**Background**

Builders of motor drives, solar and wind converters and backup supplies need to cool IGBT power modules with a pumped liquid loop. They need a liquid cold plate that bolts to the cabinet panel and carries the modules on its top face. Module types are chosen late, so each builder drills and taps the top face for his own pattern.

**Goals**

- Carry away 1,000 W continuously, spread evenly over the cooled area. The mean rise from coolant inlet to module face is at most 7.7 K.
- Lose at most 6 kPa from port to port at 4 L/min.
- Accept tapped holes 6 mm deep above the coolant without reaching it. Narrow keep-out zones are acceptable if they are stated.
- Accept M6 module screws 93 mm apart across the plate, with 12 mm of thread, at 6 N m.
- Arrive with clean ports, ready to connect after closures are removed by hand.

**Constraints**

- Volume: 1,000 a year.
- Coolant: inhibited water with 30% glycol at about 40 °C, 4 L/min, through a strainer with 0.15 mm openings.
- Working pressure 4.1 bar; leak test at 6.9 bar.
- Hose connections: two 1/4-18 NPT female ports (ASME B1.20.1) in one short side, 76.5 mm apart, symmetrical about the long centreline, 9.5 mm above the panel. Fittings are tightened to 15 N m at most, and either port may be the inlet.
- Panel: four M5 bolts on 150 x 125 mm. The plate is earthed through them.
- Module face: flat within 0.025 mm in any 25 mm, Ra 0.8 µm or better.
- Space: 185 x 150 x 22 mm, shipping closures included, hose fittings excluded.
- Dry mass: at most 1.3 kg.

## Design

**What the brief asks of the metal and the coolant**

The coolant warms by 1,000 W / (0.0667 L/s × 1.04 kg/L × 3,700 J/kgK) = 3.9 K. Its mean rise of about 2 K is spent before any heat crosses metal, which leaves under 6 K for wall and liquid film. The 6 mm tapped holes demand a thick wall in that same path. 

**Getting 1 kW into 4 L/min**

1. *Fine fins, not tubes or milled slots.* Four passes of 10 mm bore, 125 mm long, wet only 0.016 m². At a film coefficient near 3,000 W/m²K, the film alone costs about 21 K. Milled fins and slots of 1 mm, 5 mm high, still cost about 11 K. I choose 210 fins, 0.30 mm thick at 0.60 mm pitch, 5 mm high and 78 mm long. They wet 210 × 2 × 5 × 78 mm² = 0.164 m² at about 6,300 W/m²K. With a fin efficiency of 0.44 the film costs 2.2 K.

2. *Gaps of 0.30 mm.* Fins and gaps of 0.35 mm would raise the film's share to 2.6 K and the whole rise to 7.8 K, over the limit. Much narrower gaps risk drawing in braze filler. The strainer's 0.15 mm openings are half the gap. Taller fins gain little: 6 mm instead of 5 mm improves the film by about 1.5%, because the heat hardly reaches the tips.

3. *Channels across the plate.* Coolant moves at 66,700 mm³/s / (209 × 0.30 × 5 mm²) = 0.21 m/s. At 1.5 mPa·s the channels lose 12 × 0.0015 × 0.078 × 0.21 / 0.00030² = 3.3 kPa. Lengthwise channels would be fewer and 126 mm long. They would lose about 8.7 kPa, over the limit before ports are counted, and would need a return passage to the same short side.

**Feeding 209 channels from one end**

4. *Headers beside and under the fin ends.* Each header lies on a port's axis and is 7.5 mm wide. Only 3 mm of that width is beside the fins. A header no deeper than the fins would have 3 × 5 = 15 mm², so 4.4 m/s and a velocity pressure of 10 kPa. Cutting it down to 2.5 mm above the underside gives 7.5 × 10.5 − 4.5 × 5 = 56 mm² and 1.2 m/s. The two fin-field corners at the ports are rounded to R8, to open the way from the 11.1 mm bore.

5. *Little bypass.* The gap between the last fin and the pocket wall is 0.4 mm. It passes as much as (0.4 / 0.30)³ = 2.4 channels, so the two end gaps take about 2% of the flow. The fin tips are joined to the floor.

**Where to split the plate**

6. *A thin flange with a thick pad.* The wall over the coolant is 7 mm, so a 6 mm hole leaves 1 mm. A flat 7 mm cover would put the joint 13 mm above the underside, through the ports, whose threads reach 9.5 + 6.8 = 16.3 mm. The joint therefore sits at 17.5 mm. The cover's flange is 2.5 mm thick, and a 4.5 mm pad below it fills the pocket's mouth. The height follows: 2.5 mm floor, 10.5 mm header and 7 mm wall make 20 mm.

7. *Brazed, not screwed with a seal ring.* The pocket is 84 mm wide. M6 screws 93 mm apart leave (93 − 6 − 84) / 2 = 1.5 mm of metal beside it, so a ring and its groove have no room there. Brazing also ties the fin tips to the floor. At 6.9 bar the cover is lifted by 0.69 × 126.5 × 84 = 7.3 kN. The tips touch the floor over 210 × 0.30 × 69 = 4,350 mm², so they carry 1.7 MPa even without the rim. The price is a plate that can't be opened.

**Alloys that survive the furnace**

8. *Aluminium throughout.* The metal fills about 394 cm³; in copper that would weigh 3.5 kg. The body is 6061-T6 and the cover 6101-T6, which is soft enough to skive and conducts about 218 W/mK. 6063-T6 is about as strong, but its 200 W/mK would bring the whole rise to 7.8 K. Brazing softens both. After quenching and ageing, the body yields at 170 MPa and the cover at 120 MPa.

**Making 1,000 a year**

- *Body:* milled from plate, which needs no casting tools at this volume; die castings would also blister in the furnace. The pocket and header ends have 3.75 mm radii, so a 6 mm cutter can sweep them. Joint face and pocket floor are cut in one set-up. Ports are drilled, bored to taper and threaded before brazing, so no chips are shut inside.
- *Finned cover:* the fin layer is milled to its outline and skived. Fins and wall stay one metal, with no joint in the heat path. Joint face, pad and fin tips are then milled from one zero.
- *Joint:* the pad has 0.05 mm of play a side and locates the cover both ways. The tips stop 0.05 mm above the floor, so the rim seats first; filler closes both gaps.
- *Module face and underside:* finished after brazing and ageing, because the furnace would spoil a finished face.
- *Port caps:* two bought push-in plugs for 1/4 NPT, in soft vinyl, listed as TPE. The shank is 11.6 mm across at the thread's end, 0.5 mm over the core bore. A 17 mm bowl stands 5 mm proud as a grip.

**Order of assembly**

1. Machine and thread the body; skive and top the cover's fins.
2. Deburr, degrease and check that every channel is open.
3. Lay aluminium-silicon foil on the rim and pocket floor.
4. Lower the cover, fins first, into the pocket and clamp it.
5. Braze in vacuum, quench and age.
6. With the ports stopped, face the underside, then the module face.
7. Flush, test for leaks and flow, and measure flatness.
8. Dry the plate and push in the caps.

**Check against the brief**

- *Rise of 7.7 K:* to be tested; estimated at 7.4 K, which leaves only 0.3 K. The wall costs 0.007 / (218 × 0.126 × 0.078) × 1,000 = 3.27 K, the film 1,000 / (6,300 × 0.164 × 0.44) = 2.2 K and the coolant's mean rise 1.95 K. The wall is the largest share, but it can't be thinner, with only 1 mm left under the 6 mm holes. Filler can close gaps of 0.30 mm more easily than wider ones, so a brazed sample must show them open and keep to both 7.7 K and 6 kPa. A small module that covers only part of the fins will run hotter. A sample must be measured.
- *6 kPa at 4 L/min:* to be tested; estimated at 5.1 kPa, of which the channels take 3.3 kPa and the ports and headers 1.8 kPa.
- *4.1 bar working, 6.9 bar test:* to be tested on every plate.
- *Holes 6 mm deep:* met outside the keep-out zones, with 1 mm left if the 6 mm includes the drill's point. If it doesn't, the point of an M6 tapping drill adds 1.5 mm and breaks through the 7 mm wall, so the buyer must say which is meant. No hole may come within 1.5 mm of the ports or of the edge of the 126.5 x 84 mm pocket.
- *M6 screws 93 mm apart:* position met clear of the ports only at nominal size, exactly at the keep-out limit, so a drilling tolerance must be worked out before release; across the port end the screws would run into the ports. Strength at 6 N m is to be tested. M6 screws over the pad have only 6 mm of depth and are limited to 3 N m.
- *Ports:* size and position met, 1/4-18 NPT, 76.5 mm apart and 9.5 mm above the panel as asked; the flow path is symmetrical, so either can be the inlet. Only 1.2 mm separates thread and joint. At 15 N m the hoop stress is estimated at 85 MPa above the port and 105 MPa below it, below yield but to be tested.
- *Panel bolts:* met, with 5.5 mm holes on 150 x 125 mm.
- *Earthing:* the metal is bare; bond resistance is to be tested.
- *Flatness and finish:* to be tested on each plate.
- *Strainer:* met, 0.15 mm against 0.30 mm gaps.
- *Coolant:* resistance to corrosion isn't shown; the buyer must name the inhibitor, which has to suit brazed aluminium.
- *Space:* met, 167 x 136 x 20 mm with caps, within 185 x 150 x 22 mm.
- *Mass:* met, about 1.1 kg of the 1.3 kg allowed.
- *Clean ports, closures removed by hand:* cleanliness and pull to be tested.
- *1,000 a year:* the processes suit it; not costed.

One weakness remains in the flow. With both ports at one end, the nearest channels get an estimated 1.2 times the mean and the farthest 0.9. Gaps of 0.35 mm, which hold the flow back less, would make that 1.3 and 0.87. I accept the uneven flow to keep the headers straight, but the 7.4 K assumes even flow, so the effect on it is still to be worked out.

design.py (build123d, millimetres) builds the pieces and their assembly, and ends with product, the parts list, where each made piece names the folder of its shop programs. Its other words: bodies: what moves as one, the first standing still; joins: how the copies of a body hold; joints: a tree, each at 0 in the pose drawn; holds_by: the pair that keeps a setting, or hand, or load; loose: taken away before the rest moves; order: each copy with the way it comes from, and how far; show: about six seconds of the product at work; stands: false if it is held, hung or bolted down; mounted: what a wall, door or bench holds; part_of: the larger machine; yearly: how many are made in a year; spec: the ratings, loads, sizes and flows of such a product; tools: tool points with their payload.

FILE: design.py
"""Liquid cold plate for an IGBT module: a cover with skived fins, vacuum brazed into a milled body."""
from math import radians, tan

from build123d import *


# Plate
LENGTH, WIDTH, HEIGHT = 162, 136, 20
CORNER_R = 4.3
FLANGE = 2.5
BODY_H = HEIGHT - FLANGE
EDGE_CHAMFER = 0.5
SEAM_CHAMFER = 0.3

# Fixing holes: ISO 273 clearance for M5 bolts, on washers at 3 N m; they also earth the plate
HOLE_D = 5.5
HOLE_PITCH_X, HOLE_PITCH_Y = 150, 125

PORT_PITCH, PORT_Z = 76.5, 9.5
THREAD_D, THREAD_H = 13.6, 0.98  # over the roots at the mouth; the standard's least height
THREAD_PITCH, THREAD_TURNS, TAPER = 25.4 / 18, 9, 1 / 16
THREAD_L = THREAD_TURNS * THREAD_PITCH  # a fitting goes 10 to 12 in, with sealant and 15 N m at most
MOUTH_D = 13.8  # countersink
BORE_D, BORE_L, DRILL_ANGLE = 11.1, 20, 118  # the standard's core drill runs on into the header
DRILL_POINT = BORE_D / 2 / tan(radians(DRILL_ANGLE / 2))
PORT_YS = (-PORT_PITCH / 2, PORT_PITCH / 2)
PORTS = [Location((LENGTH / 2, y, PORT_Z), (0, 90, 0)) for y in PORT_YS]

# Fin field, with its channels across the plate
FIN_T, FIN_PITCH, FIN_H, FIN_L = 0.3, 0.6, 5, 78
FIN_COUNT = 210
FIELD_L = (FIN_COUNT - 1) * FIN_PITCH + FIN_T
ENTRY_R = 8  # the field's two corners at the ports lead the flow into the headers

# Pocket, with a header on each port's axis, beside and under the fin ends
HEADER_W, HEADER_DEPTH = 7.5, 15
POCKET_L, POCKET_W, POCKET_R = 126.5, PORT_PITCH + HEADER_W, HEADER_W / 2

# The cover's pad fills the pocket's mouth: it roofs fins and headers, and locates the cover both ways
WALL = 7
PAD_PLAY = 0.05  # a side; the braze fills it
PAD_L, PAD_W, PAD_H = POCKET_L - 2 * PAD_PLAY, POCKET_W - 2 * PAD_PLAY, WALL - FLANGE
TIP_PLAY = 0.05  # under the milled fin tips, so that the rim seats first; the braze fills it
POCKET_DEPTH = PAD_H + FIN_H + TIP_PLAY

CAP_D, CAP_PROUD, CAP_WALL = 17, 5, 1.1
BOWL_R, BOWL_DRAFT, RIM_R = 6, 4, 0.5
GRIP_D = BORE_D + 0.5  # at the thread's end; the crests and the core bore squeeze it
SHANK_L, SHANK_DRAFT = 16, 0.5
TIP_R = 1.5  # lead-in
CAP_PULL = 2 * SHANK_L


def plate_outline():
    with BuildSketch() as outline:
        RectangleRounded(LENGTH, WIDTH, CORNER_R)
        with GridLocations(HOLE_PITCH_X, HOLE_PITCH_Y, 2, 2):
            Circle(HOLE_D / 2, mode=Mode.SUBTRACT)
    return outline.sketch


def make_body():
    """Origin: the middle of the underside."""
    with BuildPart() as body:
        extrude(plate_outline(), BODY_H)
        chamfer(body.edges().group_by(Axis.Z)[0], EDGE_CHAMFER)
        chamfer(body.edges().group_by(Axis.Z)[-1], SEAM_CHAMFER)
        # Fin pocket and two deeper headers
        joint_face = Plane.XY.offset(BODY_H)
        with BuildSketch(joint_face):
            RectangleRounded(POCKET_L, POCKET_W, POCKET_R)
        extrude(amount=-POCKET_DEPTH, mode=Mode.SUBTRACT)
        with BuildSketch(joint_face):
            with GridLocations(0, PORT_PITCH, 1, 2):
                SlotOverall(POCKET_L, HEADER_W)
        extrude(amount=-HEADER_DEPTH, mode=Mode.SUBTRACT)
        # Ports: core bore, taper thread, drill point
        with Locations(*PORTS):
            CounterSinkHole(BORE_D / 2, MOUTH_D / 2, BORE_L, 90)
            with Locations((0, 0, -THREAD_L / 2)):
                Cone((THREAD_D - TAPER * THREAD_L) / 2, THREAD_D / 2, THREAD_L, mode=Mode.SUBTRACT)
            with Locations((0, 0, -BORE_L - DRILL_POINT / 2)):
                Cone(0, BORE_D / 2, DRILL_POINT, mode=Mode.SUBTRACT)
    return body.part


def make_finned_cover():
    """Origin: the middle of the joint face. The module sits on top; the fins hang below."""
    with BuildPart() as cover:
        extrude(plate_outline(), FLANGE)
        chamfer(cover.edges().group_by(Axis.Z)[-1], EDGE_CHAMFER)
        chamfer(cover.edges().group_by(Axis.Z)[0], SEAM_CHAMFER)
        # Pad, and the fins skived from it
        with BuildSketch():
            RectangleRounded(PAD_L, PAD_W, POCKET_R)
        extrude(amount=-PAD_H)
        with BuildSketch(Plane.XY.offset(-PAD_H)) as field:
            Rectangle(FIELD_L, FIN_L)
            fillet(field.vertices().group_by(Axis.X)[-1], ENTRY_R)
            with GridLocations(FIN_PITCH, 0, FIN_COUNT - 1, 1):
                Rectangle(FIN_PITCH - FIN_T, PAD_W, mode=Mode.SUBTRACT)
        extrude(amount=-FIN_H)
    return cover.part


def make_port_cap():
    """Origin: the middle of the port's mouth; the shank points to -z."""
    tip = (GRIP_D / 2 - (SHANK_L - THREAD_L) * tan(radians(SHANK_DRAFT)), -SHANK_L)
    rim = (CAP_D / 2, CAP_PROUD)
    with BuildPart() as cap:
        with BuildSketch(Plane.XZ) as section:
            with BuildLine():
                # A cone of 45 degrees sits in the countersink and blends into the bowl
                cone = Axis((MOUTH_D / 2, 0, 0), (1, 1, 0))
                neck = cone.intersect(Axis((*tip, 0), (tan(radians(SHANK_DRAFT)), 1, 0)))
                belly = cone.intersect(Axis((*rim, 0), (tan(radians(BOWL_DRAFT)), 1, 0)))
                Polyline((0, -SHANK_L), tip, neck, belly, rim, (0, CAP_PROUD), close=True)
            make_face()
            fillet(section.vertices().sort_by_distance(belly)[0], BOWL_R)
            fillet(section.vertices().sort_by_distance(tip)[0], TIP_R)
        revolve()
        offset(amount=-CAP_WALL, openings=cap.faces().sort_by(Axis.Z)[-1])
        fillet(cap.edges().group_by(Axis.Z)[-1], RIM_R)
    return cap.part


if __name__ == "__main__":
    port_cap = make_port_cap()
    assembly = Compound(children=[
        Location((0, 0, 0)) * make_body(),  # Body-1
        Location((0, 0, BODY_H)) * make_finned_cover(),  # Finned cover-1
        *[port * port_cap for port in PORTS],  # Port cap
    ])

CAPS = {"inlet cap": "Port cap-1", "outlet cap": "Port cap-2"}
product = {
    "name": "IGBT liquid cold plate",
    "yearly": 1000,
    "part_of": "liquid-cooled power converter",
    "stands": False,
    "mounted": ["Body-1"],  # bolted to the converter's panel through the corner holes
    # T6 is the stock; brazed, quenched and aged, the body yields at 170 MPa and the cover at 120
    "pieces": {
        "Body": {"folder": "body", "material": "aluminium 6061-T6", "finish": "aluminium",
                 "threads": [{"male": False, "d": THREAD_D, "pitch": THREAD_PITCH,
                              "from": [LENGTH / 2, y, PORT_Z], "to": [LENGTH / 2 - THREAD_L, y, PORT_Z]}
                             for y in PORT_YS]},
        "Finned cover": {"folder": "finned_cover", "material": "aluminium 6101-T6", "finish": "aluminium"},
        "Port cap": {"bought": "push-in shipping plug for 1/4 NPT", "material": "TPE", "finish": "#c0282c plastic",
                     "grams": 1},
    },
    "bodies": {"plate": ["Body-1", "Finned cover-1"], **{name: [copy] for name, copy in CAPS.items()}},
    # Brazed in vacuum, with Al-Si foil on the rim and under the fin tips
    "joins": [["Finned cover-1", "Body-1", "braze"]],
    # The caps stick in the ports until they are pulled out for the hose fittings
    "joints": [{"name": name, "type": "slide", "on": "plate", "moves": name, "at": [LENGTH / 2, y, PORT_Z],
                "axis": [1, 0, 0], "range": [0, CAP_PULL], "loose": True, "holds_by": [copy, "Body-1"]}
               for (name, copy), y in zip(CAPS.items(), PORT_YS)],
    "order": [
        {"group": "brazed plate", "steps": [
            {"put": ["Body-1"]},
            {"put": ["Finned cover-1"], "from": [0, 0, 1], "travel": 2 * POCKET_DEPTH}]},
        {"put": ["@brazed plate"]},
        {"put": list(CAPS.values()), "from": [1, 0, 0], "travel": CAP_PULL},
    ],
    # Nothing moves in service; only the caps come out and go back
    "show": [*[{"move": {name: CAP_PULL}, "seconds": 2} for name in CAPS],
             {"move": {name: 0 for name in CAPS}, "seconds": 2}],
    "spec": {
        "size": [LENGTH + CAP_PROUD, WIDTH, HEIGHT],
        "grams": 1102,
        "watts_lost": 1000,  # the module's loss, which the plate only carries away
        "cooling": "water with 30% glycol, 4 L/min, through a filter of 100 mesh",
        "mates": [*[["Body-1", "1/4 NPT", [LENGTH / 2, y, PORT_Z], [1, 0, 0]] for y in PORT_YS],
                  ["Body-1", f"holes {HOLE_PITCH_X} x {HOLE_PITCH_Y}"],
                  ["Finned cover-1", "flat seat, drilled by the user", [0, 0, HEIGHT], [0, 0, 1]]],
        # Modules 62 and 80 lie across the plate, so that their screws, 93 apart, go into the solid rim
        "drilling": {"rim": "M6, thread 12 deep, 6 N m",
                     "pad": f"{WALL - 1} deep to the drill's point; M4 at 1.5 N m, M6 at 3 N m at most",
                     "no holes": f"within 1.5 of the ports or of the edge of the pocket, {POCKET_L} x {POCKET_W:g}"},
        "swap": {"pull": [0, 0, 1], "grip": "Body-1", "release": "four M5 bolts and two hose fittings",
                 "live": False, "tools": True},
        "flows": [{"of": "water-glycol", "bar": 4.1, "open": {name: CAP_PULL for name in CAPS},
                   "in": [LENGTH / 2 - THREAD_L / 2, PORT_YS[0], PORT_Z],
                   "out": [LENGTH / 2 - THREAD_L / 2, PORT_YS[1], PORT_Z]}],
        "loads": [{"in": "Body-1", "bar": 6.9}],  # leak test
    },
}
